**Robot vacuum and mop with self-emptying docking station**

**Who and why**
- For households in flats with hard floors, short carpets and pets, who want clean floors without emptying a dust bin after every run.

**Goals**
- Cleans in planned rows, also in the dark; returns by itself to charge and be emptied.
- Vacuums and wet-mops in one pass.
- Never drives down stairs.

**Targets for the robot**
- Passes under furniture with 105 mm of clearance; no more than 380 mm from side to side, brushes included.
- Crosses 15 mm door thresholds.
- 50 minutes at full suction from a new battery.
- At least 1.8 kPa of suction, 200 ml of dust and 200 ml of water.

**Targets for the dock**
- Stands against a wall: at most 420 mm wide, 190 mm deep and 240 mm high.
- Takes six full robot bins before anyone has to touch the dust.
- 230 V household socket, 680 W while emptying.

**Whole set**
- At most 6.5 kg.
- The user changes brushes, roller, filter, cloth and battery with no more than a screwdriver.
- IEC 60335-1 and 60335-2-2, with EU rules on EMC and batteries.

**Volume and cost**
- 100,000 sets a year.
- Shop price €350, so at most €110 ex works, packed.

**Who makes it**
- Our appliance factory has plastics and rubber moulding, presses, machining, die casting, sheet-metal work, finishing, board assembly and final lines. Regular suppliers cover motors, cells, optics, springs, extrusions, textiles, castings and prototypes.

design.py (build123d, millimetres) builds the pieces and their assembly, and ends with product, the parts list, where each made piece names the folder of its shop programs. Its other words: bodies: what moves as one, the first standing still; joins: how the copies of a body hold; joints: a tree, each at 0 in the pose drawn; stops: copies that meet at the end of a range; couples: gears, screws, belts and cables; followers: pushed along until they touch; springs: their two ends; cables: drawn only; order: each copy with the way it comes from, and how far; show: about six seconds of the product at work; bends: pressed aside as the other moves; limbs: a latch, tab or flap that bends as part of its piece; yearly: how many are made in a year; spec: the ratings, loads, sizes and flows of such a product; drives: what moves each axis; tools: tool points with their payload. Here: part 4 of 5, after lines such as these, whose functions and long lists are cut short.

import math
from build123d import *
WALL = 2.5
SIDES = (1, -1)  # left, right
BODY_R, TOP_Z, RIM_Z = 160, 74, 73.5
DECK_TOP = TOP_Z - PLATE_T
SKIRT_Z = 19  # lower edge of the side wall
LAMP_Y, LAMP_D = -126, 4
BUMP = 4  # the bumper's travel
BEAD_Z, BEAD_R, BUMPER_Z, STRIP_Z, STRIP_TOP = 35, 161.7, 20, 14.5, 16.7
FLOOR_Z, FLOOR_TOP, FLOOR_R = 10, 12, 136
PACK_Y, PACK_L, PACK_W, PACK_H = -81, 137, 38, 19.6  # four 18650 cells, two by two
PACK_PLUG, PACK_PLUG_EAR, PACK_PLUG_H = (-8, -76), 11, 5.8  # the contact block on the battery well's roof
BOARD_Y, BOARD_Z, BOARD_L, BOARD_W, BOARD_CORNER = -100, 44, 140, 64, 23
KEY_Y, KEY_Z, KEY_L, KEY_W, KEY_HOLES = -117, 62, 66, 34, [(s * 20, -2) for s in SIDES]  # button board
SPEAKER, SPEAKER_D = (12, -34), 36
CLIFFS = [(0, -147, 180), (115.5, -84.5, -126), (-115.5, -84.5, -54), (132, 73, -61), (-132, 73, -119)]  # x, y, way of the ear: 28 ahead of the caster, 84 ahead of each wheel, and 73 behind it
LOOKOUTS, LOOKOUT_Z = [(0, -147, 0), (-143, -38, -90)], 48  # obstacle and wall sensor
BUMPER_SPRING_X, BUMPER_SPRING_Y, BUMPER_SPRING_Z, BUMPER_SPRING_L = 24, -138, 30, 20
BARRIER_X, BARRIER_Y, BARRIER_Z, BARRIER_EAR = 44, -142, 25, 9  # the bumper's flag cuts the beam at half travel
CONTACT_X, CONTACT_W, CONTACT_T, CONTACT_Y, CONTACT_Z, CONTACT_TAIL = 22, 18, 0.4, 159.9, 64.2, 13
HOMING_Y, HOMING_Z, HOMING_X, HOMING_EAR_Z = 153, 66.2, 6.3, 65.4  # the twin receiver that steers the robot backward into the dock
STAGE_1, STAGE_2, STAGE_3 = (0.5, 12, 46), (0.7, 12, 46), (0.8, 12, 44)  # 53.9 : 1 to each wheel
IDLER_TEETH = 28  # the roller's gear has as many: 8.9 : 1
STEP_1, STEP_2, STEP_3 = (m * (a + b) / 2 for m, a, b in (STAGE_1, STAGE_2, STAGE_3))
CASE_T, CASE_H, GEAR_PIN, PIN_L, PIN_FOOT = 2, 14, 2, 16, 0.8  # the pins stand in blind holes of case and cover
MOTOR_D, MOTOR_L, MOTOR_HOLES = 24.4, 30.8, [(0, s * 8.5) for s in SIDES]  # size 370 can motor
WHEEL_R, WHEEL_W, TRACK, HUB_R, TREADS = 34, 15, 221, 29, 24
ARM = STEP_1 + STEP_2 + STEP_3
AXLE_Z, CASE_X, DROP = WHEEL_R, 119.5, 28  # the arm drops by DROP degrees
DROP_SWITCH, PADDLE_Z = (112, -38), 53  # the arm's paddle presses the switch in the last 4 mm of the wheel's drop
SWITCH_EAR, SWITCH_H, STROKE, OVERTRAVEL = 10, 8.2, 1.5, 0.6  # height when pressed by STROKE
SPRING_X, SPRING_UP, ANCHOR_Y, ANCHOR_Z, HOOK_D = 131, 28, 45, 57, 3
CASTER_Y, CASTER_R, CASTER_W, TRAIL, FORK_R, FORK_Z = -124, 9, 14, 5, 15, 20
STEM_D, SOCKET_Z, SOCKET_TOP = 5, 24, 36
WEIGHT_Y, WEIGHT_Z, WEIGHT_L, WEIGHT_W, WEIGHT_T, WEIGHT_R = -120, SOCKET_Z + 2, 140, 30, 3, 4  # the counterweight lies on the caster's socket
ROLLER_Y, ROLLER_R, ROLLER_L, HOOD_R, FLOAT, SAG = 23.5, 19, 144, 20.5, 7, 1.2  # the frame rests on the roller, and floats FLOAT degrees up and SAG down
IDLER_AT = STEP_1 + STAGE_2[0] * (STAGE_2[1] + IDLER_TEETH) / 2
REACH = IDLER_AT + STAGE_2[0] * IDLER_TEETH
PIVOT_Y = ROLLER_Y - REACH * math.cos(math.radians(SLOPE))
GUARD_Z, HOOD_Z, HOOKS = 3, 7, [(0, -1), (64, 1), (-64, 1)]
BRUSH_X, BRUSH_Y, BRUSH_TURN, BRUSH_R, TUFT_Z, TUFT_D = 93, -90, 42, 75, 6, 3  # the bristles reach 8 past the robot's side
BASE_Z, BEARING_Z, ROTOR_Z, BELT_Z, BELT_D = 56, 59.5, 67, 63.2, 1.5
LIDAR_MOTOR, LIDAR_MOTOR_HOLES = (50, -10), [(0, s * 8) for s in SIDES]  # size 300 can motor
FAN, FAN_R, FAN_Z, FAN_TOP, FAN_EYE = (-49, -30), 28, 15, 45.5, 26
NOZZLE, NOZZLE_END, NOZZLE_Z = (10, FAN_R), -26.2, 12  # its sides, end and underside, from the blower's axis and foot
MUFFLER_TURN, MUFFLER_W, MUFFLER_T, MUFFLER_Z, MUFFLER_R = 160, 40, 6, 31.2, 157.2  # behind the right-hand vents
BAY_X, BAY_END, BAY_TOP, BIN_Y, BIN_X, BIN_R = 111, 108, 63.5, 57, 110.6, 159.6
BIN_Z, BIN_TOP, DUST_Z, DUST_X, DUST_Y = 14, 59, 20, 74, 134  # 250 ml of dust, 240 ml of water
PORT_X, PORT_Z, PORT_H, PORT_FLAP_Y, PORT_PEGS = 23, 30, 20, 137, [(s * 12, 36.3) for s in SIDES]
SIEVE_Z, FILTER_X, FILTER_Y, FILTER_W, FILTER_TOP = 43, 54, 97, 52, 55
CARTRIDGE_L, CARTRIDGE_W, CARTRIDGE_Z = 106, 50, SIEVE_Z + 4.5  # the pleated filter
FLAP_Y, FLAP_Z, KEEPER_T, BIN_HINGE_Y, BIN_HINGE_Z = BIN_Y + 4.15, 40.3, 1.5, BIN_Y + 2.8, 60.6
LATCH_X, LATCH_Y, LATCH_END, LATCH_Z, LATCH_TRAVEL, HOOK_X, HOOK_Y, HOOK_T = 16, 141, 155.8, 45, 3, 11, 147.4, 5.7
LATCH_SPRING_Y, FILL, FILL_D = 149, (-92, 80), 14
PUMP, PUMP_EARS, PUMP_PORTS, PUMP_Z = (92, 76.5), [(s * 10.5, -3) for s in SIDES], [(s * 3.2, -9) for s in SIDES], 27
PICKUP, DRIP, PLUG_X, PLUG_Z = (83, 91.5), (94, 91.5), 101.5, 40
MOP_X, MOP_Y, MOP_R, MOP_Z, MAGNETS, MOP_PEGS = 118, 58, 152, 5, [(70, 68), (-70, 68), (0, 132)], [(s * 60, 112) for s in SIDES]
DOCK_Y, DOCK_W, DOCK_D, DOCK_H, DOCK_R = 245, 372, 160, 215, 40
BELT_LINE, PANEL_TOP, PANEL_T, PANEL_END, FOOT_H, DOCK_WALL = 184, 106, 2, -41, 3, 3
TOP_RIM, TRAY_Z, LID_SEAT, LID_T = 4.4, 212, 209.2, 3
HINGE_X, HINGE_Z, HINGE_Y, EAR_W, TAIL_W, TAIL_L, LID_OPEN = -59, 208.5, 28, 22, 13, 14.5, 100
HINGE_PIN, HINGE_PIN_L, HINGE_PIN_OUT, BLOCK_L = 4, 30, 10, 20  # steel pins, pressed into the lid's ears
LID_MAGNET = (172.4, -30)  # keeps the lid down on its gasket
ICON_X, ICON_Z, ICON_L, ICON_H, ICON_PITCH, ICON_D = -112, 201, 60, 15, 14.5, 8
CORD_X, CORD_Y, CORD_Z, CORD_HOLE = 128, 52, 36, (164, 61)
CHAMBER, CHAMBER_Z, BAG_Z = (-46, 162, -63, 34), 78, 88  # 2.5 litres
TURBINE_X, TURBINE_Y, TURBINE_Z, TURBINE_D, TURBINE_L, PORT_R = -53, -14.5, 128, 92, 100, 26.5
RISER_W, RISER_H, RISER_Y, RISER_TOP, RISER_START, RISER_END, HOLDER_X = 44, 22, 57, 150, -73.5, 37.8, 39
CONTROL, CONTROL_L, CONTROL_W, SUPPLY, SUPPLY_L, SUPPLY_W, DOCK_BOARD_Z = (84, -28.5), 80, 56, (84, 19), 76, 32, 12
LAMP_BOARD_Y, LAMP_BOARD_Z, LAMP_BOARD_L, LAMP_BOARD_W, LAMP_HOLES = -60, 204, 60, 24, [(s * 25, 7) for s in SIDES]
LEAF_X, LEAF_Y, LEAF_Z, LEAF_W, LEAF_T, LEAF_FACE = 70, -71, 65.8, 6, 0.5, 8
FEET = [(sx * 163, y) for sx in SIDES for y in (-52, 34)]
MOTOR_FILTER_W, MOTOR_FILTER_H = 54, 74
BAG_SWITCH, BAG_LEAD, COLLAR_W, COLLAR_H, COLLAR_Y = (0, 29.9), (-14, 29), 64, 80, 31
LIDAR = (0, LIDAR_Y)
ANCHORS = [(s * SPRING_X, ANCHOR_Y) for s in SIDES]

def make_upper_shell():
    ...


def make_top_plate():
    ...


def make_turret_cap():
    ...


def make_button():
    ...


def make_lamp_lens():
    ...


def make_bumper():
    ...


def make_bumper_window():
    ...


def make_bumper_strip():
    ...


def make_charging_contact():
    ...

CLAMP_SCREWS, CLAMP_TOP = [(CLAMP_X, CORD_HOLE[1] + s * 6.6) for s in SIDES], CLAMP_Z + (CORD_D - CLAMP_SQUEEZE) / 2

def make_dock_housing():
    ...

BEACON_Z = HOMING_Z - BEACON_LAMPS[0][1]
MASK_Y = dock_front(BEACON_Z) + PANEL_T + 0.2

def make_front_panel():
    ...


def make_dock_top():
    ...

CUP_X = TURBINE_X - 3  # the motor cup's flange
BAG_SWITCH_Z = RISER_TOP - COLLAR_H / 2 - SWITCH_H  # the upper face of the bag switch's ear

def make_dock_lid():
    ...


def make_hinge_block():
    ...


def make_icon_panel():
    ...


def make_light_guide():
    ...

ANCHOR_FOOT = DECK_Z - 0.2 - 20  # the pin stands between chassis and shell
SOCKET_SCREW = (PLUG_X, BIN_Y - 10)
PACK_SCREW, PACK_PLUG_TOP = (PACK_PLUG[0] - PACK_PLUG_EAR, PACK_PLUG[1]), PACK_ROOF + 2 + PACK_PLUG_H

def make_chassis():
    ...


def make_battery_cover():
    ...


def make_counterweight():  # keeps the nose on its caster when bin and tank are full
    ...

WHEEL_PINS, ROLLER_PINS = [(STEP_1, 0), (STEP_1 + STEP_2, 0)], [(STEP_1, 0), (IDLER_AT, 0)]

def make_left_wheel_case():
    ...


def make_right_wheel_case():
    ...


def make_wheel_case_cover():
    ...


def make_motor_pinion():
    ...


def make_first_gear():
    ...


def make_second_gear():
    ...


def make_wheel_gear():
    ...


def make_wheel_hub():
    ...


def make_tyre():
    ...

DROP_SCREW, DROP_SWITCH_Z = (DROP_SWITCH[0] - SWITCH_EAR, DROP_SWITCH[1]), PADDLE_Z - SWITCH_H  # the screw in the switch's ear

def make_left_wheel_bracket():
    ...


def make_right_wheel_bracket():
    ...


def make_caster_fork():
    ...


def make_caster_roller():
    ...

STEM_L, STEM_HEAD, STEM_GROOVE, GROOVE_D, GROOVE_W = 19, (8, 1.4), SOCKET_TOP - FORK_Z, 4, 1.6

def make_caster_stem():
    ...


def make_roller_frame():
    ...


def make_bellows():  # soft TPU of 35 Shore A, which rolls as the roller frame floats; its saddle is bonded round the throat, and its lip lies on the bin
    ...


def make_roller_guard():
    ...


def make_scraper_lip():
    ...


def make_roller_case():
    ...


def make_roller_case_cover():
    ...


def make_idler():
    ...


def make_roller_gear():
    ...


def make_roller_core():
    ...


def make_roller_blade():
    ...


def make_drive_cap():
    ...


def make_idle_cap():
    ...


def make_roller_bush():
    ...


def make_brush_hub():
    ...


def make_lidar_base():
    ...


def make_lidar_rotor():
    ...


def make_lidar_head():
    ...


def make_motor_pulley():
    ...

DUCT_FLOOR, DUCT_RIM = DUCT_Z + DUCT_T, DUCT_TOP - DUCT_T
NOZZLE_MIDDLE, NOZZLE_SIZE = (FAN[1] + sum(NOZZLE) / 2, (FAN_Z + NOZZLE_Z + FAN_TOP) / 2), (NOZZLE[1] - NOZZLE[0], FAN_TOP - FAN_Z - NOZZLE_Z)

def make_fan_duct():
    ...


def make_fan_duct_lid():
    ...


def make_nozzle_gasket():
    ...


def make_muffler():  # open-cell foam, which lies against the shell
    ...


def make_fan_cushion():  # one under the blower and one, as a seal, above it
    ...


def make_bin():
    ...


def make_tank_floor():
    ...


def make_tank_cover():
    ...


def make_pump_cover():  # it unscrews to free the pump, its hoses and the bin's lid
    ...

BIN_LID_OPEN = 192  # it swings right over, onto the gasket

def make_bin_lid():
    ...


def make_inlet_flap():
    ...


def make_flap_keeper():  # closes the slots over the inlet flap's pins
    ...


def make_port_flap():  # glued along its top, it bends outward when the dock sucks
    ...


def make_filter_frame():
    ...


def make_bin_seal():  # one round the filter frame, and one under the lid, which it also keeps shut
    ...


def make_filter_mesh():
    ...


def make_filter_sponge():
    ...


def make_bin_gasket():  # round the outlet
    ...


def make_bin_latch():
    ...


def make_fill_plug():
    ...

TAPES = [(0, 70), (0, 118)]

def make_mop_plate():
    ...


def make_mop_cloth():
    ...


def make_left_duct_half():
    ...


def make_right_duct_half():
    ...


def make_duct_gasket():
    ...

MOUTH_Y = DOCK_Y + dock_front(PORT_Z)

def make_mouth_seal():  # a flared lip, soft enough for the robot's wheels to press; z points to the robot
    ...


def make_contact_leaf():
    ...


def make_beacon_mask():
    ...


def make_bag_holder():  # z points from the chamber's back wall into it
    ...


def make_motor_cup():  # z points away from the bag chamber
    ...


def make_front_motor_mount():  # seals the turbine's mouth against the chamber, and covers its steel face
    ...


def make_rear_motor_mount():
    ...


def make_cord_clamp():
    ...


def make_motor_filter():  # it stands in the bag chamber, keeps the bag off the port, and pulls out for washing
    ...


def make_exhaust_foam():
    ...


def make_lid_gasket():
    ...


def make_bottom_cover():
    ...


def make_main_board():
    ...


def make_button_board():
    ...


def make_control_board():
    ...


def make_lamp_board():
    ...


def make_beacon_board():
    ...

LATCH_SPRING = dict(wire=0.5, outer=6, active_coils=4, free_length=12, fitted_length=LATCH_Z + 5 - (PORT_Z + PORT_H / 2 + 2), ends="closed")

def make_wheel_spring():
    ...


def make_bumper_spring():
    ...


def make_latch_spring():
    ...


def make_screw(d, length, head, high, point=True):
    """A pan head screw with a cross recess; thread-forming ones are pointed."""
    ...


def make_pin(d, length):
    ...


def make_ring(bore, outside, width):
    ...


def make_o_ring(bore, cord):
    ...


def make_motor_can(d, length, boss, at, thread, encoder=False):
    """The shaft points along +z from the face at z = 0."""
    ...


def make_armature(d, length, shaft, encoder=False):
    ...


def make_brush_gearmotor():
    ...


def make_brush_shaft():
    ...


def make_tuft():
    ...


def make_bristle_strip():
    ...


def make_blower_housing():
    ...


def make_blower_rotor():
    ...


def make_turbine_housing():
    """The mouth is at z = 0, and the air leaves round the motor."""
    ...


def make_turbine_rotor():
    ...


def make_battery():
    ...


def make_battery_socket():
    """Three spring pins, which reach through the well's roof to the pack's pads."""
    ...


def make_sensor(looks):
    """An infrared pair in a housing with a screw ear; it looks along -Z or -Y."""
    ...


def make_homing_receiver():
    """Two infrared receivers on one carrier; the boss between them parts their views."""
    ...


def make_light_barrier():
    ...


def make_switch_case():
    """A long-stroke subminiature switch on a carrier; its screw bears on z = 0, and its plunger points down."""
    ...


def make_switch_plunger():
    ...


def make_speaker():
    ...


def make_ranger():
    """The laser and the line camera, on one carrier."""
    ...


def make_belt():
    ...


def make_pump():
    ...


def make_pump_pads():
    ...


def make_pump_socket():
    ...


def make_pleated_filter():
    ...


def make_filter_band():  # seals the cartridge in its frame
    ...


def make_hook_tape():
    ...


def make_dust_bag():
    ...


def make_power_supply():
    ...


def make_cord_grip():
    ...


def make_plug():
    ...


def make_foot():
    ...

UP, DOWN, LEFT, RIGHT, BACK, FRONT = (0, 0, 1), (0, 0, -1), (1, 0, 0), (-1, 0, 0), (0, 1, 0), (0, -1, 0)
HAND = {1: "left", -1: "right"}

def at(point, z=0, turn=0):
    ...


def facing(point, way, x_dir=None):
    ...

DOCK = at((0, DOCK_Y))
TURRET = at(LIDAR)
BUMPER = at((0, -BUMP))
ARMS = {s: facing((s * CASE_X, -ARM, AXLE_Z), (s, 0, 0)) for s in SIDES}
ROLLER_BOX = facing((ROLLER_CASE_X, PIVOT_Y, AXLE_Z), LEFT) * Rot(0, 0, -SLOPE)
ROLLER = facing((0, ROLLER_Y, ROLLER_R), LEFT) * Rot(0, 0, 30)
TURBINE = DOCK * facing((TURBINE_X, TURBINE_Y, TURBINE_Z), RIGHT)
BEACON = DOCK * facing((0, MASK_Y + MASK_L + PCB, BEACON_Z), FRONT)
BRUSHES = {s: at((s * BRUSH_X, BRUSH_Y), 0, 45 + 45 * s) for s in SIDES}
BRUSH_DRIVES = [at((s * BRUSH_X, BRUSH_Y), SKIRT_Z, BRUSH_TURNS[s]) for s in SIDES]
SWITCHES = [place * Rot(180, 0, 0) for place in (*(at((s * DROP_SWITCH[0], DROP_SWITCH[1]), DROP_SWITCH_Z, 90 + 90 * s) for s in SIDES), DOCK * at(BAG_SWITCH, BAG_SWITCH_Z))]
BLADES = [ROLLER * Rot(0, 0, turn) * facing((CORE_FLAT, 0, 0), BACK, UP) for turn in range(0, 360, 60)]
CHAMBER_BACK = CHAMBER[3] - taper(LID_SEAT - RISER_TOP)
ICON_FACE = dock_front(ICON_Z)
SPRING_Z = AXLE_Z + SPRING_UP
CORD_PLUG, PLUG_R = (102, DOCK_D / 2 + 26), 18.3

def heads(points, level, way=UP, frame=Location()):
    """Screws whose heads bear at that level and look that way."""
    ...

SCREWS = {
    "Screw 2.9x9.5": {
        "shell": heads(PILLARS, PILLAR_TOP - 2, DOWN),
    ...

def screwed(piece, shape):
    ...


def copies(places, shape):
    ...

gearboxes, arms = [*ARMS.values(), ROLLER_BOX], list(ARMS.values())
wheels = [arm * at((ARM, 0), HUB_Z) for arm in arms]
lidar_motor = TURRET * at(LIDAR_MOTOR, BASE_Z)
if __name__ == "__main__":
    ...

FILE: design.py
    assembly = Compound(children=[
        Location() * make_chassis(),  # Chassis-1
        Location() * make_upper_shell(),  # Upper shell-1
        at((0, 0), DECK_TOP) * make_top_plate(),  # Top plate-1
        TURRET * make_turret_cap(),  # Turret cap-1
        Location() * make_button(),  # Button-1
        at((0, LAMP_Y), DECK_TOP) * make_lamp_lens(),  # Lamp lens-1
        BUMPER * make_bumper(),  # Bumper-1
        BUMPER * make_bumper_window(),  # Bumper window-1
        BUMPER * make_bumper_strip(),  # Bumper strip-1
        *copies(heads([(s * BUMPER_SPRING_X, BUMPER_SPRING_Z) for s in SIDES], BUMPER_SPRING_Y + 0.2, FRONT), make_bumper_spring()),  # Bumper spring
        *copies([at((s * CONTACT_X, CONTACT_Y), CONTACT_Z + CONTACT_T / 2) for s in SIDES], make_charging_contact()),  # Charging contact
        Location() * make_battery_cover(),  # Battery cover-1
        at((0, 0), WEIGHT_Z) * make_counterweight(),  # Counterweight-1
        at((0, PACK_Y), FLOOR_TOP) * make_battery(),  # Battery-1
        at(PACK_PLUG, PACK_PLUG_TOP) * make_battery_socket(),  # Battery socket-1
        at((0, BOARD_Y), BOARD_Z) * make_main_board(),  # Main board-1
        at((0, KEY_Y), KEY_Z) * make_button_board(),  # Button board-1
        at(SPEAKER, FLOOR_TOP) * make_speaker(),  # Speaker-1
        *copies([at((x, y), SKIRT_Z, turn) for x, y, turn in CLIFFS], make_sensor("Z")),  # Cliff sensor
        *copies([at((x, y), LOOKOUT_Z, turn) for x, y, turn in LOOKOUTS], make_sensor("Y")),  # Proximity sensor
        at((0, HOMING_Y)) * make_homing_receiver(),  # Homing receiver-1
        *copies([at((s * BARRIER_X, BARRIER_Y), BARRIER_Z, 90 + 90 * s) for s in SIDES], make_light_barrier()),  # Light barrier
        *copies(SWITCHES, make_switch_case()),  # Microswitch
        *copies([place * Pos(0, 0, -out) for place, out in zip(SWITCHES, (STROKE, STROKE, 0))], make_switch_plunger()),  # Microswitch plunger
        ARMS[1] * make_left_wheel_case(),  # Left wheel case-1
        ARMS[-1] * make_right_wheel_case(),  # Right wheel case-1
        *copies(arms, make_wheel_case_cover()),  # Wheel case cover
        *copies(arms, make_motor_can(MOTOR_D, MOTOR_L, 6.4, MOTOR_HOLES, 3, encoder=True)),  # Wheel motor
        *copies(arms, make_armature(MOTOR_D, MOTOR_L, 8, encoder=True)),  # Wheel motor armature
        *copies(gearboxes, make_motor_pinion()),  # Motor pinion
        *copies([box * at((STEP_1, 0)) for box in gearboxes], make_first_gear()),  # First gear
        *copies([arm * at(WHEEL_PINS[1]) for arm in arms], make_second_gear()),  # Second gear
        *copies([arm * at((ARM, 0)) for arm in arms], make_wheel_gear()),  # Wheel gear
        *copies([box * at(pin, PIN_FOOT) for box, pins in zip(gearboxes, (WHEEL_PINS, WHEEL_PINS, ROLLER_PINS)) for pin in pins], make_pin(GEAR_PIN, PIN_L)),  # Gear pin
        *copies(wheels, make_wheel_hub()),  # Wheel hub
        *copies(wheels, make_tyre()),  # Tyre
        Location() * make_left_wheel_bracket(),  # Left wheel bracket-1
        Location() * make_right_wheel_bracket(),  # Right wheel bracket-1
        *copies(heads([(s * SPRING_X, SPRING_Z) for s in SIDES], HOOK_D / 2 + 0.5 - ARM, BACK), make_wheel_spring()),  # Wheel spring
        *copies([at(p, ANCHOR_FOOT) for p in ANCHORS], make_pin(HOOK_D, 20)),  # Spring anchor
        at((0, CASTER_Y)) * make_caster_fork(),  # Caster fork-1
        facing((0, CASTER_Y + TRAIL, CASTER_R), LEFT) * make_caster_roller(),  # Caster roller-1
        facing((-10, CASTER_Y + TRAIL, CASTER_R), LEFT) * make_pin(3, 20),  # Caster axle-1
        at((0, CASTER_Y), FORK_Z) * make_caster_stem(),  # Caster stem-1
        at((0, CASTER_Y), FORK_Z + STEM_GROOVE + 0.55) * make_o_ring(GROOVE_D, 1),  # Caster ring-1
        Location() * make_roller_frame(),  # Roller frame-1
        Location() * make_bellows(),  # Bellows-1
        Location() * make_roller_guard(),  # Roller guard-1
        at((0, ROLLER_Y + 17.5), GUARD_Z - 2) * make_scraper_lip(),  # Scraper lip-1
        ROLLER_BOX * make_roller_case(),  # Roller case-1
        ROLLER_BOX * make_roller_case_cover(),  # Roller case cover-1
        ROLLER_BOX * make_motor_can(MOTOR_D, MOTOR_L, 6.4, MOTOR_HOLES, 3),  # Roller motor-1
        ROLLER_BOX * make_armature(MOTOR_D, MOTOR_L, 8),  # Roller motor armature-1
        ROLLER_BOX * at((IDLER_AT, 0)) * make_idler(),  # Idler-1
        ROLLER_BOX * at((REACH, 0)) * make_roller_gear(),  # Roller gear-1
        ROLLER * make_roller_core(),  # Roller core-1
        *copies(BLADES[::2], make_roller_blade()),  # Roller blade
        *copies(BLADES[1::2], make_bristle_strip()),  # Bristle strip
        facing((ROLLER_L / 2, ROLLER_Y, ROLLER_R), LEFT) * make_drive_cap(),  # Drive cap-1
        facing((-ROLLER_L / 2, ROLLER_Y, ROLLER_R), RIGHT) * make_idle_cap(),  # Idle cap-1
        facing((-ROLLER_L / 2 - 2.3, ROLLER_Y, ROLLER_R), RIGHT) * make_roller_bush(),  # Roller bush-1
        *copies(BRUSH_DRIVES, make_brush_gearmotor()),  # Brush gearmotor
        *copies([place * Pos(0, 0, SKIRT_Z) for place in BRUSHES.values()], make_brush_shaft()),  # Brush shaft
        *copies(BRUSHES.values(), make_brush_hub()),  # Brush hub
        *copies([place * Rot(0, 0, turn) for place in BRUSHES.values() for turn in (0, 90)], make_tuft()),  # Bristle tuft
        TURRET * make_lidar_base(),  # Lidar base-1
        TURRET * Pos(0, 0, BEARING_Z) * make_ring(20, 23.8, 7),  # Lidar bearing inner ring-1
        TURRET * Pos(0, 0, BEARING_Z) * make_ring(24.2, 32, 7),  # Lidar bearing outer ring-1
        TURRET * make_lidar_rotor(),  # Lidar rotor-1
        TURRET * make_lidar_head(),  # Lidar head-1
        TURRET * Pos(0, 0, ROTOR_Z + 6.4) * make_ranger(),  # Laser ranger-1
        TURRET * Pos(0, 0, BASE_Z) * make_ring(5, 14.9, 10.4),  # Fixed coil-1
        TURRET * Pos(0, 0, ROTOR_Z) * make_ring(5, 14.9, 3),  # Turning coil-1
        lidar_motor * make_motor_can(MOTOR_D, 12.3, 6.2, LIDAR_MOTOR_HOLES, 2),  # Lidar motor-1
        lidar_motor * make_armature(MOTOR_D, 12.3, 9.8),  # Lidar motor armature-1
        TURRET * at(LIDAR_MOTOR, BELT_Z) * make_motor_pulley(),  # Motor pulley-1
        TURRET * Pos(0, 0, BELT_Z) * make_belt(),  # Lidar belt-1
        at(FAN, FAN_Z) * make_blower_housing(),  # Blower-1
        at(FAN, FAN_Z) * make_blower_rotor(),  # Blower impeller-1
        *copies([at(FAN, FLOOR_TOP - 0.5), at(FAN, FAN_TOP - 0.5)], make_fan_cushion()),  # Fan cushion
        facing((FAN[0] + NOZZLE_END, *NOZZLE_MIDDLE), RIGHT) * make_nozzle_gasket(),  # Nozzle gasket-1
        Location() * make_fan_duct(),  # Fan duct-1
        Rot(0, 0, MUFFLER_TURN) * facing((MUFFLER_R, 0, (MUFFLER_Z + DUCT_RIM) / 2), RIGHT) * make_muffler(),  # Muffler-1
        Location() * make_fan_duct_lid(),  # Fan duct lid-1
        Location() * make_bin(),  # Bin-1
        Location() * make_tank_floor(),  # Tank floor-1
        Location() * make_tank_cover(),  # Tank cover-1
        Location() * make_pump_cover(),  # Pump cover-1
        Location() * make_bin_lid(),  # Bin lid-1
        facing((0, FLAP_Y, FLAP_Z), FRONT) * make_inlet_flap(),  # Inlet flap-1
        at((0, 0), SIEVE_Z - KEEPER_T) * make_flap_keeper(),  # Flap keeper-1
        facing((0, PORT_FLAP_Y + 1, 0), FRONT) * make_port_flap(),  # Port flap-1
        Location() * make_filter_frame(),  # Filter frame-1
        at((0, FILTER_Y), SIEVE_Z + 2) * make_filter_mesh(),  # Filter mesh-1
        at((0, FILTER_Y), SIEVE_Z + 2.5) * make_filter_sponge(),  # Filter sponge-1
        at((0, FILTER_Y), CARTRIDGE_Z) * make_pleated_filter(),  # Pleated filter-1
        at((0, FILTER_Y), CARTRIDGE_Z) * make_filter_band(),  # Filter band-1
        facing((0, BIN_Y + 0.1, 0), FRONT) * make_bin_gasket(),  # Bin gasket-1
        *copies([at((0, 0), z) for z in (SIEVE_Z + 2, BIN_TOP - 4)], make_bin_seal()),  # Bin seal
        Location() * make_bin_latch(),  # Bin latch-1
        at((0, LATCH_SPRING_Y), LATCH_Z + 5 - LATCH_SPRING["fitted_length"]) * make_latch_spring(),  # Latch spring-1
        at(FILL, BIN_TOP + 2) * make_fill_plug(),  # Fill plug-1
        at(PUMP, PUMP_Z) * make_pump(),  # Water pump-1
        at((PLUG_X, BIN_Y + 0.15), PLUG_Z) * make_pump_pads(),  # Pump contact pads-1
        at(SOCKET_SCREW, PLUG_Z - 4) * make_pump_socket(),  # Pump contact pins-1
        Location() * make_mop_plate(),  # Mop plate-1
        Location() * make_mop_cloth(),  # Mop cloth-1
        *copies([at(p, MOP_Z - 1) for p in TAPES], make_hook_tape()),  # Hook tape
        *copies([at(p, z) for z in (FLOOR_TOP, FLOOR_TOP - 3) for p in MAGNETS] + [DOCK * at(LID_MAGNET, z) for z in (LID_SEAT - 3, LID_SEAT)], make_pin(8, 3)),  # Magnet
        DOCK * make_dock_housing(),  # Dock housing-1
        DOCK * make_front_panel(),  # Front panel-1
        DOCK * make_dock_top(),  # Dock top-1
        DOCK * make_dock_lid(),  # Dock lid-1
        *copies([DOCK * at((HINGE_X, s * HINGE_Y), HINGE_Z, 90 - 90 * s) for s in SIDES], make_hinge_block()),  # Hinge block
        *copies(heads([(HINGE_X, HINGE_Z)], HINGE_Y + HINGE_PIN_OUT, FRONT, DOCK) + heads([(HINGE_X, HINGE_Z)], -HINGE_Y - HINGE_PIN_OUT, BACK, DOCK), make_pin(HINGE_PIN, HINGE_PIN_L)),  # Hinge pin
        DOCK * Pos(0, 0, DOCK_H - LID_T - 4) * make_lid_gasket(),  # Lid gasket-1
        DOCK * facing((ICON_X, ICON_FACE + 1.2, ICON_Z), FRONT) * make_icon_panel(),  # Icon panel-1
        DOCK * facing((ICON_X, ICON_FACE + 2.45, ICON_Z), FRONT) * make_light_guide(),  # Light guide-1
        DOCK * at((ICON_X, LAMP_BOARD_Y), LAMP_BOARD_Z) * Rot(0, 180, 0) * make_lamp_board(),  # Lamp board-1
        DOCK * facing((0, MASK_Y, BEACON_Z), BACK, RIGHT) * make_beacon_mask(),  # Beacon mask-1
        BEACON * make_beacon_board(),  # Beacon board-1
        *copies([DOCK * Pos(0, 0, LEAF_Z) * Rot(0, turn, 0) for turn in (0, 180)], make_contact_leaf()),  # Contact leaf
        facing((0, MOUTH_Y, PORT_Z), FRONT) * make_mouth_seal(),  # Mouth seal-1
        DOCK * Plane.YZ.location * make_left_duct_half(),  # Left duct half-1
        DOCK * Plane.YZ.location * make_right_duct_half(),  # Right duct half-1
        DOCK * facing((0, RISER_END + 0.5, RISER_TOP), FRONT) * make_duct_gasket(),  # Duct gasket-1
        DOCK * facing((0, CHAMBER_BACK, RISER_TOP), FRONT) * make_bag_holder(),  # Bag holder-1
        DOCK * make_dust_bag(),  # Dust bag-1
        TURBINE * make_turbine_housing(),  # Suction motor-1
        TURBINE * make_turbine_rotor(),  # Suction motor rotor-1
        TURBINE * make_front_motor_mount(),  # Front motor mount-1
        TURBINE * Pos(0, 0, TURBINE_L - 3) * make_rear_motor_mount(),  # Rear motor mount-1
        DOCK * facing((CHAMBER[0] + 0.8, TURBINE_Y, CHAMBER_Z + WALL + MOTOR_FILTER_H / 2), LEFT) * make_motor_filter(),  # Motor filter-1
        TURBINE * Pos(0, 0, TURBINE_X - CUP_X) * make_motor_cup(),  # Motor cup-1
        DOCK * facing((DOCK_W / 2 - DOCK_WALL - 1.2, 0, 60), RIGHT) * make_exhaust_foam(),  # Exhaust foam-1
        DOCK * make_bottom_cover(),  # Bottom cover-1
        DOCK * at(CONTROL, DOCK_BOARD_Z) * make_control_board(),  # Control board-1
        DOCK * at(SUPPLY, DOCK_BOARD_Z) * make_power_supply(),  # Power supply-1
        DOCK * at(CORD_HOLE, CORD_Z) * make_cord_grip(),  # Cord grip-1
        DOCK * Pos(0, 0, CLAMP_TOP) * make_cord_clamp(),  # Cord clamp-1
        DOCK * facing((*CORD_PLUG, PLUG_R), RIGHT) * make_plug(),  # Mains plug-1
        *copies([DOCK * at(p, FOOT_H) for p in FEET], make_foot()),  # Foot
        *screwed("Screw 2.9x9.5", make_screw(2.9, 9.5, 5.5, 2.4)),  # Screw 2.9x9.5
        *screwed("Screw 2.9x13", make_screw(2.9, 13, 5.5, 2.4)),  # Screw 2.9x13
        *screwed("Screw 2.2x6.5", make_screw(2.2, 6.5, 4.2, 1.8)),  # Screw 2.2x6.5
        *screwed("Screw M3x4", make_screw(3, 4, 5.6, 2.4, point=False)),  # Screw M3x4
        *screwed("Screw M2x4", make_screw(2, 4, 4, 1.6, point=False)),  # Screw M2x4
        *screwed("Screw M2x8", make_screw(2, 8, 4, 1.6, point=False)),  # Screw M2x8
    ])


# ---------------------------------------------------------------- Product
def screws(*groups):
    """The copies' names in those groups of SCREWS."""
    return [f"{piece}-{k + 1}" for piece, sets in SCREWS.items() for k, group in enumerate(g for g, places in sets.items() for _ in places) if group in groups]


def names(piece, *numbers):
    return [f"{piece}-{k}" for k in numbers]


def ones(*pieces):
    return [f"{piece}-1" for piece in pieces]


def made(material, finish, *pieces, **more):
    return {piece: {"folder": piece.lower().replace(" ", "_"), "material": material, "finish": finish, **more} for piece in pieces}


def bought(name, finish, material, grams, **more):
    return {"bought": name, "finish": finish, "material": material, "grams": grams, **more}


def tapped(d, pitch, at, start, end):
    return [{"male": False, "d": d, "pitch": pitch, "from": [*p, start], "to": [*p, end]} for p in at]


def put(what, way=None, travel=30, **more):
    return {"put": [what] if isinstance(what, str) else what, **({"from": way, "travel": travel} if way else {}), **more}


def drive_in(group, way):
    return put(screws(group), way, 15)


def group(name, *steps):
    return {"group": name, "steps": list(steps)}


def hinge(name, on, point, axis, **more):
    return {"name": name, "type": "hinge", "on": on, "moves": name, "at": list(point), "axis": axis, **more}


def slide(name, on, point, axis, travel, **more):
    return {"name": name, "type": "slide", "on": on, "moves": name, "at": list(point), "axis": axis, "range": [0, travel], **more}


def mesh(follows, drive, driver_teeth, follower_teeth, between):
    return {"follows": follows, "drive": drive, "ratio": -driver_teeth / follower_teeth, "between": between}


def spot(frame, x, y=0, z=0):
    return list((frame * Pos(x, y, z)).position)


WHEEL_MOTOR, ROLLER_MOTOR = "DC motor 370, 12 V 6000 rpm 4 W, knurled shaft, with Hall encoder", "DC motor 370, 12 V 12000 rpm 9 W, knurled shaft, with PTC protector"
BRUSH_MOTOR, SPIN_MOTOR = "DC motor 12 V 1.5 W, geared 50:1 to 150 rpm, with PTC protector", "DC motor 300, 5 V 2400 rpm 0.4 W, knurled shaft"
BLOWER, SUCTION = "brushless blower motor 14.4 V 22 W 21600 rpm with its driver", "double-insulated universal suction motor 230 V 680 W, through-flow cooled, with thermal cutout and thermal fuse"
SWITCH, LINK = "long-stroke microswitch 30 V 0.1 A on a carrier", "inductive rotary coupler 5 V 1 W with optical data link and index sensor"
BLACK, GLOSS, DARK = "#1d1d1f plastic", "#0e0e10 plastic", "#2b2b2e plastic"
SIDE_NUMBERS = [(s, HAND[s], k + 1) for k, s in enumerate(SIDES)]

PIECES = {
    **made("ABS", DARK, "Upper shell", "Bumper", "Bumper strip"),
    **made("PC", DARK, "Turret cap"),
    **made("ABS", GLOSS, "Top plate", "Lidar head", "Icon panel"),
    **made("ABS", BLACK, "Chassis", "Battery cover", "Wheel hub", "Roller frame", "Roller guard", "Roller core",
           "Fan duct", "Fan duct lid", "Filter frame", "Bin latch", "Mop plate", "Left duct half", "Right duct half", "Bag holder", "Beacon mask"),
    **made("PA6-GF30", BLACK, "Left wheel case", "Right wheel case", "Wheel case cover", "Left wheel bracket", "Right wheel bracket", "Roller case", "Roller case cover"),
    **made("ABS V0", DARK, "Dock housing", "Dock top", "Dock lid", "Bottom cover", "Cord clamp"),
    **made("ABS", "#4a4a50 plastic", "Bin", "Tank floor", "Tank cover", "Pump cover", "Bin lid", "Inlet flap", "Flap keeper"),
    **made("PC", "#08080a plastic", "Bumper window"),
    **made("PC", "#221c1c plastic", "Front panel"),
    **made("PC", "#48484c plastic", "Button"),
    **made("PC", "#d8d8dc plastic", "Lamp lens", "Light guide"),
    **made("PC", BLACK, "Lidar base", "Lidar rotor"),
    **made("PP V0", BLACK, "Motor cup"),
    **made("acetal (POM)", "white plastic", "First gear", "Wheel gear", "Roller gear", "Roller bush", "Motor pulley", "Caster roller"),
    **made("acetal (POM)", BLACK, "Hinge block"),
    **made("PA6", "#e6dfc8 plastic", "Motor pinion", "Second gear", "Idler"),
    **made("PA6", BLACK, "Caster fork", "Brush hub", "Drive cap", "Idle cap"),
    **made("TPU", "#3a3a3c rubber", "Tyre", "Bellows"),
    **made("silicone", "#3a3a3c rubber", "Mouth seal", "Fill plug"),
    **made("rubber NBR", "#3a3a3c rubber", "Scraper lip", "Roller blade", "Port flap"),
    **made("rubber EPDM", "black rubber", "Front motor mount", "Rear motor mount"),
    **made("foam", "dark grey foam", "Fan cushion", "Nozzle gasket", "Muffler", "Bin gasket", "Bin seal", "Filter sponge", "Duct gasket", "Lid gasket", "Motor filter", "Exhaust foam"),
    **made("fabric", "white fabric", "Filter mesh"),
    **made("felt", "#5a6470 felt", "Mop cloth"),
    **made("brass C260", "nickel", "Charging contact"),
    **made("phosphor bronze", "nickel", "Contact leaf", flexible=True),
    **made("cold-heading steel C10C", "zinc steel", "Caster stem"),
    **made("steel DC01", "zinc steel", "Counterweight"),
    **made("spring steel", "steel", "Wheel spring", "Bumper spring"),
    **made("stainless steel 304", "stainless steel", "Latch spring"),
    **made("FR4", "green", "Main board", "Button board", "Control board", "Lamp board", "Beacon board"),
    "Battery": bought("lithium-ion battery pack 14.4 V 3200 mAh, 4 x 18650, with protection board, thermistor and contact pads, 10 A", "blue plastic", "lithium cells", 205),
    "Battery socket": bought("three-pole spring-pin block 10 A", BLACK, "PBT-GF30", 2),
    "Wheel motor": bought(WHEEL_MOTOR, "zinc steel", "steel", 42, threads=tapped(3, 0.5, MOTOR_HOLES, 0, -2.8)),
    "Wheel motor armature": bought(WHEEL_MOTOR, "steel", "steel", 18),
    "Roller motor": bought(ROLLER_MOTOR, "zinc steel", "steel", 38, threads=tapped(3, 0.5, MOTOR_HOLES, 0, -2.8)),
    "Roller motor armature": bought(ROLLER_MOTOR, "steel", "steel", 17),
    "Lidar motor": bought(SPIN_MOTOR, "zinc steel", "steel", 16, threads=tapped(2, 0.4, LIDAR_MOTOR_HOLES, 0, -2.8)),
    "Lidar motor armature": bought(SPIN_MOTOR, "steel", "steel", 6),
    "Brush gearmotor": bought(BRUSH_MOTOR, "grey plastic", "steel", 48),
    "Brush shaft": bought(BRUSH_MOTOR, "steel", "steel", 4, threads=tapped(2, 0.4, [(0, 0)], 11 - SKIRT_Z, -1.5)),
    "Blower": bought(BLOWER, BLACK, "PBT-GF30", 95),
    "Blower impeller": bought(BLOWER, "white plastic", "PBT-GF30", 35),
    "Suction motor": bought(SUCTION, "zinc steel", "steel", 540),
    "Suction motor rotor": bought(SUCTION, "aluminium", "steel", 260),
    "Microswitch": bought(SWITCH, BLACK, "PBT-GF30", 1),
    "Microswitch plunger": bought(SWITCH, "red plastic", "acetal (POM)", 0.1),
    "Fixed coil": bought(LINK, "copper", "copper", 6),
    "Turning coil": bought(LINK, "copper", "copper", 2),
    "Laser ranger": bought("triangulation range module 785 nm, 5 V 0.8 W", BLACK, "aluminium", 26),
    "Lidar belt": bought("round rubber belt 65 x 1.5", "black rubber", "rubber", 0.4),
    "Lidar bearing inner ring": {"bought": "BEARING 6804"},
    "Lidar bearing outer ring": {"bought": "BEARING 6804"},
    "Cliff sensor": bought("infrared reflex sensor module 3.3 V 20 mA", BLACK, "PC", 2),
    "Proximity sensor": bought("infrared distance sensor and beacon receiver 3.3 V 20 mA", BLACK, "PC", 2),
    "Homing receiver": bought("twin infrared receiver module 38 kHz, 3.3 V 2 mA", BLACK, "PC", 1),
    "Light barrier": bought("slotted photo-interrupter 3.3 V 10 mA", BLACK, "PC", 1),
    "Speaker": bought("speaker 36 mm, 8 ohm 1 W", "zinc steel", "steel", 11),
    "Water pump": bought("diaphragm water pump 5 V 0.8 W with inlet strainer and check valve", "white plastic", "PP", 14),
    "Pump contact pads": bought("two-pole contact pad block 2 A", BLACK, "PBT-GF30", 1),
    "Pump contact pins": bought("two-pole spring-pin block 2 A", BLACK, "PBT-GF30", 1),
    "Pleated filter": bought("pleated fine-dust filter 106 x 50 x 7.5", "white", "paper", 10),
    "Filter band": bought("foam sealing band, supplied on the rim of the fine-dust filter", "dark grey foam", "foam", 0.2),
    "Bristle strip": bought("nylon strip brush 144 x 11", "#606064 plastic", "PA6", 2),
    "Bristle tuft": bought("nylon bristle tuft 3 x 70", BLACK, "PA6", 0.4),
    "Hook tape": bought("hook-and-loop tape 150 x 16", "black fabric", "fabric", 1),
    "Dust bag": bought("fleece dust bag 2 l with collar", "white fabric", "fabric", 28),
    "Power supply": bought("open-frame power supply 230 V to 24 V 1.2 A, current-limited, with fuse", "green", "FR4", 55),
    "Cord grip": bought("strain-relief grommet for an 11 mm hole, moulded onto the cord", "black rubber", "PVC", 1),
    "Mains plug": bought("mains plug CEE 7/17, 230 V 16 A, two-pole, with its cord", "black plastic", "PVC", 95),
    "Gear pin": {"bought": "ISO2338 2x16"},
    "Spring anchor": {"bought": "ISO2338 3x20"},
    "Hinge pin": {"bought": "ISO2338 4x30"},
    "Caster axle": bought("steel pin 3 x 20, knurled at one end", "steel", "steel", 1.1),
    "Caster ring": {"bought": "ORING 4x1"},  # it retains the stem, and seals nothing
    "Magnet": {"bought": "MAGNET 8x3"},

    "Foot": {"bought": "FOOT 14x3"},
    **{piece: {"bought": piece.replace("Screw M", "ISO7045 M").replace("Screw", "TAPPING")} for piece in SCREWS},
}

BODIES = {
    "dock": ones("Dock housing"),
    "dock lid": ones("Dock lid", "Lid gasket") + ["Magnet-8", *names("Hinge pin", 1, 2)],
    "dust bag": ones("Dust bag"),
    "bag switch": ["Microswitch plunger-3"],
    "suction fan": ones("Suction motor rotor"),
    "robot": [*ones("Chassis", "Upper shell", "Top plate", "Turret cap", "Button", "Lamp lens", "Battery cover", "Counterweight", "Battery", "Battery socket", "Main board", "Button board", "Speaker", "Left wheel bracket", "Right wheel bracket", "Lidar base",
                    "Lidar bearing inner ring", "Fixed coil", "Lidar motor", "Lidar belt", "Blower", "Nozzle gasket", "Fan duct", "Fan duct lid", "Muffler", "Pump contact pins", "Homing receiver"), *names("Cliff sensor", 1, 2, 3, 4, 5),
              *(name for piece in ("Charging contact", "Proximity sensor", "Light barrier", "Microswitch", "Spring anchor", "Brush gearmotor", "Fan cushion", "Bumper spring", "Wheel spring") for name in names(piece, 1, 2)),
              *screws("shell", "brackets", "main board", "duct", "battery", "floor units", "drop switches", "cap", "lidar", "button board", "lookouts", "contacts", "lidar motor", "counterweight")],
    "bumper": ones("Bumper", "Bumper window", "Bumper strip") + screws("strip"),
    "caster": ones("Caster fork", "Caster axle", "Caster stem", "Caster ring"),
    "caster roller": ones("Caster roller"),
    "roller frame": ones("Roller frame", "Bellows", "Roller guard", "Scraper lip", "Roller case", "Roller case cover", "Roller motor", "Roller bush") + names("Gear pin", 5, 6) + screws("roller case", "roller mount", "roller motor"),
    "roller motor": ["Roller motor armature-1", "Motor pinion-3"],
    "roller first gear": ["First gear-3"],
    "roller idler": ones("Idler"),
    "roller": ones("Roller gear", "Roller core", "Drive cap", "Idle cap") + names("Roller blade", 1, 2, 3) + names("Bristle strip", 1, 2, 3),
    "lidar": ones("Lidar rotor", "Lidar head", "Laser ranger", "Lidar bearing outer ring", "Turning coil") + screws("ranger", "head"),
    "lidar motor": ones("Lidar motor armature", "Motor pulley"),
    "blower": ones("Blower impeller"),
    "bin": ones("Bin", "Tank floor", "Tank cover", "Pump cover", "Flap keeper", "Port flap", "Filter frame", "Filter mesh", "Filter sponge", "Pleated filter", "Filter band", "Bin gasket", "Bin seal", "Latch spring", "Fill plug", "Water pump", "Pump contact pads", "Mop plate", "Mop cloth")
           + names("Hook tape", 1, 2) + names("Magnet", *range(1, 7)) + screws("pump", "pump cover"),
    "bin lid": ["Bin lid-1", "Bin seal-2"],
    "bin latch": ones("Bin latch"),
    "inlet flap": ones("Inlet flap"),
}
BIN_OUT, UNDOCKED, FLAP_OPEN = 200, 300, 98
JOINTS = [
    # The robot is not fast to the dock, and drives anywhere on its wheels
    {"name": "travel", "type": "turn-slide", "on": "dock", "moves": "robot", "at": [0, 0, AXLE_Z], "axis": FRONT, "about": UP, "range": {"slide": [0, UNDOCKED], "turn": [-180, 180]}, "after": {"travel.slide": UNDOCKED}, "loose": True},
    # Shut, the lid is held by its pair of magnets; open, it stands past the upright on its tails
    hinge("dock lid", "dock", spot(DOCK, HINGE_X, 0, HINGE_Z), FRONT, range=[0, LID_OPEN], holds_by="hand"),
    slide("dust bag", "dock", spot(DOCK, 0, COLLAR_Y, RISER_TOP), UP, DOCK_H - BAG_Z + 5, comes_out=True, after={"dock lid": LID_OPEN}, holds_by="hand"),  # in its holder, the collar's ring grips it
    slide("bag switch", "dock", spot(DOCK, *BAG_SWITCH, BAG_SWITCH_Z + 6), UP, STROKE),
    hinge("suction fan", "dock", spot(TURBINE, 0, 0, 50), RIGHT),
    slide("bumper", "robot", (0, -BODY_R, BEAD_Z), BACK, BUMP),  # a glancing blow moves one side only, which its own light barrier reads
    hinge("caster", "robot", (0, CASTER_Y, SOCKET_Z + 6), UP),  # it also pulls out past its ring, for cleaning
    hinge("caster roller", "caster", (0, CASTER_Y + TRAIL, CASTER_R), LEFT),
    hinge("roller frame", "robot", (0, PIVOT_Y, AXLE_Z), LEFT, range=[-SAG, FLOAT], holds_by="load", lifted=True),
    hinge("roller motor", "roller frame", spot(ROLLER_BOX, 0), LEFT),
    hinge("roller first gear", "roller frame", spot(ROLLER_BOX, STEP_1, 0, 8), LEFT),
    hinge("roller idler", "roller frame", spot(ROLLER_BOX, IDLER_AT, 0, 8), LEFT),
    hinge("roller", "roller frame", (0, ROLLER_Y, ROLLER_R), LEFT),
    hinge("lidar", "robot", (*LIDAR, BELT_Z), UP),
    hinge("lidar motor", "robot", spot(TURRET, *LIDAR_MOTOR, BASE_Z), UP),
    hinge("blower", "robot", (*FAN, FAN_Z + 10), UP),
    slide("bin latch", "bin", (0, LATCH_SPRING_Y, LATCH_Z), DOWN, LATCH_TRAVEL),
    slide("bin", "robot", (0, BIN_Y + 30, FLOOR_TOP), BACK, BIN_OUT, comes_out=True, after={"bin latch": LATCH_TRAVEL}, holds_by=["Bin latch-1", "Upper shell-1"]),
    hinge("bin lid", "bin", (0, BIN_HINGE_Y, BIN_HINGE_Z), LEFT, range=[0, BIN_LID_OPEN], after={"bin latch": LATCH_TRAVEL, "bin": BIN_OUT}, holds_by="hand"),  # shut, its seal grips it
    hinge("inlet flap", "bin", (0, FLAP_Y, FLAP_Z), LEFT, range=[0, FLAP_OPEN], holds_by="load"),
]
STOPS = [{"joint": joint, "at": value, "between": list(pair)} for joint, value, *pair in [
    ("dock lid", LID_OPEN, "Dock lid-1", "Dock top-1"), ("dust bag", 0, "Dust bag-1", "Dock top-1"), ("bumper", 0, "Bumper strip-1", "Chassis-1"), ("bumper", BUMP, "Bumper strip-1", "Chassis-1"),
    ("roller frame", -SAG, "Roller case cover-1", "Chassis-1"), ("roller frame", FLOAT, "Roller case cover-1", "Left wheel bracket-1"),
    ("bin latch", 0, "Bin latch-1", "Tank cover-1"), ("bin latch", LATCH_TRAVEL, "Bin latch-1", "Bin-1"), ("bin", 0, "Tank floor-1", "Chassis-1"),
    ("bin lid", BIN_LID_OPEN, "Bin lid-1", "Bin gasket-1"), ("inlet flap", 0, "Inlet flap-1", "Bin-1"), ("inlet flap", FLAP_OPEN, "Inlet flap-1", "Filter frame-1")]]
COUPLES = [
    mesh("roller idler", "roller", IDLER_TEETH, IDLER_TEETH, ["Idler-1", "Roller gear-1"]),
    mesh("roller first gear", "roller idler", IDLER_TEETH, STAGE_2[1], ["First gear-3", "Idler-1"]),
    mesh("roller motor", "roller first gear", STAGE_1[2], STAGE_1[1], ["Motor pinion-3", "First gear-3"]),
    {"follows": "lidar motor", "drive": "lidar", "between": ["Motor pulley-1", "Lidar rotor-1"], "belt": "Lidar belt-1"},
]
DRIVES = [
    {"joint": "roller", "by": ["Roller motor-1", "Roller motor armature-1"], "rated": 0.05, "peak": 0.14, "speed": 7200},
    {"joint": "lidar", "by": ["Lidar motor-1", "Lidar motor armature-1"], "rated": 0.005, "peak": 0.015, "speed": 1800},
    {"joint": "blower", "by": ["Blower-1", "Blower impeller-1"], "rated": 0.007, "peak": 0.014, "speed": 129600},
    {"joint": "suction fan", "by": ["Suction motor-1", "Suction motor rotor-1"], "rated": 0.13, "peak": 0.3, "speed": 180000},
]
SPRINGS = [{"copy": "Latch spring-1", "from": ["bin", [0, LATCH_SPRING_Y, LATCH_Z + 5 - LATCH_SPRING["fitted_length"]]], "to": ["bin latch", [0, LATCH_SPRING_Y, LATCH_Z + 5]]}]
JOINS = [[f"{a}-1", f"{b}-1", how] for a, b, how in [
    ("Top plate", "Upper shell", "glue"), ("Lamp lens", "Top plate", "glue"), ("Button", "Upper shell", "glue"), ("Bumper window", "Bumper", "glue"), ("Speaker", "Chassis", "glue"), ("Caster stem", "Caster fork", "press"), ("Caster axle", "Caster fork", "press"),
    ("Bellows", "Roller frame", "glue"), ("Roller guard", "Roller frame", "snap"), ("Scraper lip", "Roller guard", "glue"), ("Drive cap", "Roller core", "press"), ("Idle cap", "Roller core", "press"),
    ("Lidar bearing inner ring", "Lidar base", "glue"), ("Lidar bearing outer ring", "Lidar rotor", "glue"), ("Fixed coil", "Lidar base", "glue"), ("Turning coil", "Lidar rotor", "glue"), ("Motor pulley", "Lidar motor armature", "press"),
    ("Nozzle gasket", "Blower", "glue"), ("Muffler", "Fan duct", "glue"), ("Flap keeper", "Bin", "glue"), ("Fan duct lid", "Fan duct", "weld"), ("Tank floor", "Bin", "weld"), ("Tank cover", "Bin", "weld"), ("Port flap", "Bin", "glue"), ("Bin seal", "Filter frame", "glue"), ("Bin gasket", "Bin", "glue"), ("Filter mesh", "Filter frame", "glue"), ("Filter band", "Pleated filter", "glue"),
    ("Fill plug", "Tank cover", "press"), ("Pump contact pads", "Bin", "glue"), ("Front panel", "Dock housing", "glue"), ("Lid gasket", "Dock lid", "glue"), ("Icon panel", "Dock top", "glue"), ("Light guide", "Dock top", "glue"),
    ("Left duct half", "Right duct half", "weld"), ("Front motor mount", "Suction motor", "press"), ("Duct gasket", "Dock top", "glue"), ("Mouth seal", "Front panel", "press"), ("Exhaust foam", "Dock housing", "glue"), ("Cord grip", "Dock housing", "snap")]]
JOINS += [["Motor filter-1", "Dock top-1", "rests"]]  # two ribs also pinch it against the wall
JOINS += [[name, "Blower-1", "glue"] for name in names("Fan cushion", 1, 2)]
JOINS += [[name, "Roller core-1", "glue"] for name in names("Roller blade", 1, 2, 3) + names("Bristle strip", 1, 2, 3)]
JOINS += [["Motor pinion-3", "Roller motor armature-1", "press"], *([name, "Roller case-1", "press"] for name in names("Gear pin", 5, 6)), *([name, "Dock housing-1", "glue"] for name in names("Foot", 1, 2, 3, 4))]
JOINS += [join for k in (1, 2, 3) for join in ([f"Magnet-{k}", "Tank floor-1", "glue"], [f"Magnet-{k + 3}", "Mop plate-1", "glue"], [f"Magnet-{k + 3}", f"Magnet-{k}", "magnet"])]
JOINS += [["Magnet-7", "Dock top-1", "glue"], ["Magnet-8", "Dock lid-1", "glue"], ["Bin seal-2", "Bin lid-1", "glue"]]
JOINS += [join for tape in names("Hook tape", 1, 2) for join in ([tape, "Mop plate-1", "glue"], [tape, "Mop cloth-1", "sew"])]  # the cloth only clings to the hooks, and peels off
FOLLOWERS, MODULES = [{"joint": "bag switch", "between": ["Microswitch plunger-3", "Dust bag-1"], "toward": 1}], []

# One wheel module, side brush, bumper spring and hinge pin on each side
for s, hand, k in SIDE_NUMBERS:
    arm, out, inward, case = ARMS[s], (s, 0, 0), (-s, 0, 0), f"{hand.title()} wheel case-1"
    pins, tufts, bracket = names("Gear pin", 2 * k - 1, 2 * k), names("Bristle tuft", 2 * k - 1, 2 * k), f"{hand.title()} wheel bracket-1"
    BODIES |= {
        f"{hand} arm": [case, f"Wheel case cover-{k}", f"Wheel motor-{k}", *pins, *screws(f"{hand} case", f"{hand} motor")],
        f"{hand} motor": [f"Wheel motor armature-{k}", f"Motor pinion-{k}"],
        f"{hand} first gear": [f"First gear-{k}"],
        f"{hand} second gear": [f"Second gear-{k}"],
        f"{hand} wheel": [f"Wheel gear-{k}", f"Wheel hub-{k}", f"Tyre-{k}", *screws(f"{hand} wheel")],
        f"{hand} brush": [f"Brush shaft-{k}", f"Brush hub-{k}", *tufts, *screws(f"{hand} brush")],
        f"{hand} drop switch": [f"Microswitch plunger-{k}"],
    }
    JOINTS += [
        hinge(f"{hand} arm", "robot", spot(arm, 0), RIGHT, range=[0, DROP], lifted=True),
        hinge(f"{hand} motor", f"{hand} arm", spot(arm, 0), LEFT),
        hinge(f"{hand} first gear", f"{hand} arm", spot(arm, STEP_1, 0, 8), LEFT),
        hinge(f"{hand} second gear", f"{hand} arm", spot(arm, STEP_1 + STEP_2, 0, 8), LEFT),
        hinge(f"{hand} wheel", f"{hand} arm", (s * TRACK / 2, 0, AXLE_Z), LEFT),
        hinge(f"{hand} brush", "robot", (s * BRUSH_X, BRUSH_Y, SKIRT_Z), (0, 0, -s)),
        slide(f"{hand} drop switch", "robot", (s * DROP_SWITCH[0], DROP_SWITCH[1], DROP_SWITCH_Z + 6), DOWN, STROKE + OVERTRAVEL),
    ]
    FOLLOWERS.append({"joint": f"{hand} drop switch", "between": [f"Microswitch plunger-{k}", case], "toward": -1})
    STOPS += [{"joint": f"{hand} arm", "at": value, "between": [f"Wheel case cover-{k}", other]} for value, other in ((0, bracket), (DROP, "Chassis-1"))]
    COUPLES += [
        mesh(f"{hand} second gear", f"{hand} wheel", STAGE_3[2], STAGE_3[1], [f"Second gear-{k}", f"Wheel gear-{k}"]),
        mesh(f"{hand} first gear", f"{hand} second gear", STAGE_2[2], STAGE_2[1], [f"First gear-{k}", f"Second gear-{k}"]),
        mesh(f"{hand} motor", f"{hand} first gear", STAGE_1[2], STAGE_1[1], [f"Motor pinion-{k}", f"First gear-{k}"]),
    ]
    DRIVES += [
        {"joint": f"{hand} wheel", "by": [f"Wheel motor-{k}", f"Wheel motor armature-{k}"], "rated": 0.15, "peak": 0.7, "speed": 510},
        {"joint": f"{hand} brush", "by": [f"Brush gearmotor-{k}", f"Brush shaft-{k}"], "rated": 0.03, "peak": 0.1, "speed": 900},
    ]
    SPRINGS += [
        {"copy": f"Wheel spring-{k}", "from": [f"{hand} arm", [s * SPRING_X, HOOK_D / 2 + 0.5 - ARM, SPRING_Z]], "to": ["robot", [s * SPRING_X, ANCHOR_Y - HOOK_D / 2, SPRING_Z]]},
        {"copy": f"Bumper spring-{k}", "from": ["robot", [s * BUMPER_SPRING_X, BUMPER_SPRING_Y + 0.2, BUMPER_SPRING_Z]], "to": ["bumper", [s * BUMPER_SPRING_X, BUMPER_SPRING_Y - BUMPER_SPRING_L, BUMPER_SPRING_Z]]},
    ]
    JOINS += [[f"Motor pinion-{k}", f"Wheel motor armature-{k}", "press"], [f"Tyre-{k}", f"Wheel hub-{k}", "overmould"], [f"Hinge pin-{k}", "Dock lid-1", "press"]]
    JOINS += [[pin, case, "press"] for pin in pins] + [[tuft, f"Brush hub-{k}", "glue"] for tuft in tufts]
    MODULES += [
        group(f"{hand} wheel", put(f"Wheel hub-{k}"), put(f"Tyre-{k}", out)),
        group(f"{hand} module", put(case), put([f"Wheel motor-{k}", f"Wheel motor armature-{k}"], inward, 45), drive_in(f"{hand} motor", out), put(f"Motor pinion-{k}", out), put(pins, out), put(f"First gear-{k}", out),
              put(f"Wheel gear-{k}", out, 35), put(f"Second gear-{k}", out), put(f"Wheel case cover-{k}", out), drive_in(f"{hand} case", out), put(f"@{hand} wheel", inward, 45), drive_in(f"{hand} wheel", inward)),
        group(f"{hand} brush", put(f"Brush hub-{k}"), put(tufts[0], BACK if s > 0 else LEFT), put(tufts[1], RIGHT if s > 0 else BACK)),
    ]

ORDER = [
    # Dock
    put("Dock housing-1"), put(names("Foot", 1, 2, 3, 4), DOWN), put("Cord grip-1", DOWN, 45), put("Cord clamp-1", UP, 130), drive_in("cord clamp", UP), put("Exhaust foam-1", path=[[-12, 0, 0], [0, 0, 190]]),
    group("dock duct", put("Left duct half-1"), put("Right duct half-1", RIGHT)),
    group("dock lid", put("Dock lid-1"), put("Lid gasket-1", DOWN), put("Magnet-8", DOWN), put("Hinge pin-1", BACK, 60), put("Hinge pin-2", FRONT, 60)),
    group("suction unit", put(ones("Suction motor", "Suction motor rotor")), put("Front motor mount-1", LEFT), put("Rear motor mount-1", RIGHT), put("Motor cup-1", RIGHT, 110)),
    group("dock top", put("Dock top-1"), put("Light guide-1", path=[[0, 6, 0], [0, 0, -140]]), put("Icon panel-1", FRONT), put("Lamp board-1", DOWN, 135), drive_in("lamp board", DOWN),
          put(["Microswitch-3", "Microswitch plunger-3"], UP, 130), drive_in("bag switch", UP), put("Bag holder-1", UP, 115), put("Duct gasket-1", BACK), put("@dock duct", path=[[0, 6, 0], [0, 0, -110]]), drive_in("holder", BACK)),
    group("dock head", put("@dock top"), put("Magnet-7", UP), put("Motor filter-1", UP, 140), put("Dust bag-1", UP, 135), put(names("Hinge block", 1, 2), UP),
          put("@dock lid", UP, 40, turn={"at": spot(DOCK, HINGE_X, 0, HINGE_Z), "axis": FRONT, "angle": 65}, aside={"Hinge block-1": [0, HINGE_PIN_OUT, 0], "Hinge block-2": [0, -HINGE_PIN_OUT, 0]}),
          drive_in("hinge", DOWN), put("@suction unit", path=[[-8, 0, 0], [0, 0, -130]]), drive_in("cup", RIGHT)),
    put("@dock head", UP, 200), put(screws("chamber"), DOWN, 90),
    group("dock front", put("Front panel-1"), put(names("Contact leaf", 1, 2), BACK), drive_in("leaves", BACK), put("Beacon mask-1", BACK, 45), drive_in("mask", BACK), put("Beacon board-1", BACK), drive_in("beacon", BACK)),
    put("@dock front", FRONT, 60), put("Mouth seal-1", FRONT),
    group("dock boards", put("Bottom cover-1"), put(ones("Control board", "Power supply"), UP), drive_in("dock boards", UP)),
    put("@dock boards", DOWN, 45), drive_in("bottom cover", DOWN), put("Mains plug-1", UP),
    # Robot: modules
    *MODULES,
    group("caster", put("Caster fork-1"), put("Caster stem-1", DOWN, 40), put("Caster roller-1", DOWN), put("Caster axle-1", LEFT), put("Caster ring-1", UP)),
    group("roller drive", put("Roller case-1"), put(ones("Roller motor", "Roller motor armature"), RIGHT), drive_in("roller motor", LEFT), put("Motor pinion-3", LEFT), put(names("Gear pin", 5, 6), LEFT), put("First gear-3", LEFT),
          put("Idler-1", LEFT), put("Roller gear-1", LEFT), put("Roller case cover-1", LEFT), drive_in("roller case", LEFT)),
    group("roller", put("Roller core-1"), put(names("Roller blade", 1, 2, 3) + names("Bristle strip", 1, 2, 3), LEFT, 150), put("Drive cap-1", LEFT), put("Idle cap-1", RIGHT), put("Roller bush-1", RIGHT)),
    group("guard", put("Roller guard-1"), put("Scraper lip-1", DOWN)),
    group("roller unit", put("Roller frame-1"), put("Bellows-1", BACK), put("@roller drive", LEFT, 45), drive_in("roller mount", LEFT), put("@roller", path=[[-5.2, 0, 0], [0, 0, -40]]), put("@guard", DOWN)),
    group("lidar head", put("Lidar rotor-1"), put("Turning coil-1", UP), put("Laser ranger-1", UP), drive_in("ranger", UP), put("Lidar head-1", UP), drive_in("head", DOWN)),
    group("lidar", put("Lidar base-1"), put("Fixed coil-1", UP), put(ones("Lidar bearing inner ring", "Lidar bearing outer ring"), UP), put(ones("Lidar motor", "Lidar motor armature"), DOWN), drive_in("lidar motor", UP),
          put("Motor pulley-1", UP), put("@lidar head", UP), put("Lidar belt-1", in_place="wound")),  # the belt is stretched over both wheels
    group("top plate", put("Top plate-1"), put("Lamp lens-1", DOWN)),
    group("shell", put("Upper shell-1"), put(names("Charging contact", 1, 2), DOWN, 55), drive_in("contacts", DOWN), put("Turret cap-1", UP), drive_in("cap", DOWN), put("@lidar", DOWN, 80), drive_in("lidar", DOWN), put("Button-1", UP), put("@top plate", UP),
          put("Button board-1", DOWN, 50), drive_in("button board", DOWN), put([*names("Proximity sensor", 1, 2), "Homing receiver-1"], DOWN, 55), drive_in("lookouts", DOWN)),
    group("bumper", put("Bumper-1"), put("Bumper window-1", FRONT, 160)),
    group("blower", put(ones("Blower", "Blower impeller")), put("Fan cushion-1", DOWN), put("Fan cushion-2", UP), put("Nozzle gasket-1", RIGHT)),
    group("fan duct", put("Fan duct-1"), put("Muffler-1", UP, 45), put("Fan duct lid-1", UP)),
    group("filter frame", put("Filter frame-1"), put("Bin seal-1", UP)),
    group("cartridge", put("Pleated filter-1"), put("Filter band-1", UP)),
    group("bin lid", put("Bin lid-1"), put("Bin seal-2", DOWN)),
    group("mop", put("Mop plate-1"), put(names("Magnet", 4, 5, 6), UP), put(names("Hook tape", 1, 2), DOWN), put("Mop cloth-1", DOWN)),
    group("bin", put("Bin-1"), put("Tank floor-1", DOWN), put(names("Magnet", 1, 2, 3), DOWN), put("Port flap-1", BACK), put("Inlet flap-1", UP, 45), put("Flap keeper-1", UP),
          put("@filter frame", UP), put("Filter mesh-1", UP), put("Filter sponge-1", UP), put("@cartridge", UP), put("Latch spring-1", UP), put("Bin latch-1", UP), put("@bin lid", UP), put("Tank cover-1", UP),
          put("Pump contact pads-1", FRONT), put("Water pump-1", UP, 45), drive_in("pump", UP), put("Pump cover-1", UP), drive_in("pump cover", UP), put("Fill plug-1", UP), put("Bin gasket-1", FRONT), put("@mop", DOWN)),
    # Robot: main line
    group("robot", put("Chassis-1"), put([*names("Cliff sensor", 1, 2, 3, 4, 5), *names("Light barrier", 1, 2), *ones("Speaker", "Pump contact pins", "Battery socket")], UP, 60), put(names("Spring anchor", 1, 2), UP),
          put(["Brush gearmotor-1", "Brush shaft-1"], UP, 60), put(["Brush gearmotor-2", "Brush shaft-2"], UP, 60), drive_in("floor units", UP), put("Counterweight-1", UP, 45), drive_in("counterweight", UP),
          put("@roller unit", UP, 70), put("@left module", UP, 70), put("@right module", UP, 70), put(ones("Left wheel bracket", "Right wheel bracket"), UP, 45), drive_in("brackets", UP),
          put(["Microswitch-1", "Microswitch plunger-1"], UP), put(["Microswitch-2", "Microswitch plunger-2"], UP), drive_in("drop switches", UP), put(names("Wheel spring", 1, 2), UP),
          put("@blower", UP, 60), put("@fan duct", UP, 45), drive_in("duct", UP), put("Main board-1", UP), drive_in("main board", UP),
          put(names("Bumper spring", 1, 2), UP, 45), put("@bin", BACK, BIN_OUT), put("@shell", UP, 70), drive_in("shell", DOWN), put("@bumper", FRONT, 170), put("Bumper strip-1", DOWN), drive_in("strip", DOWN),
          put("@caster", DOWN, 40), put("Battery-1", DOWN, 40), put("Battery cover-1", DOWN), drive_in("battery", DOWN), put("@left brush", DOWN), put("@right brush", DOWN), drive_in("left brush", DOWN), drive_in("right brush", DOWN)),
    put("@robot", FRONT, 60),
]


WIRE_COLOURS = ["red plastic", "black plastic", "white plastic", "yellow plastic", "blue plastic", "orange plastic"]
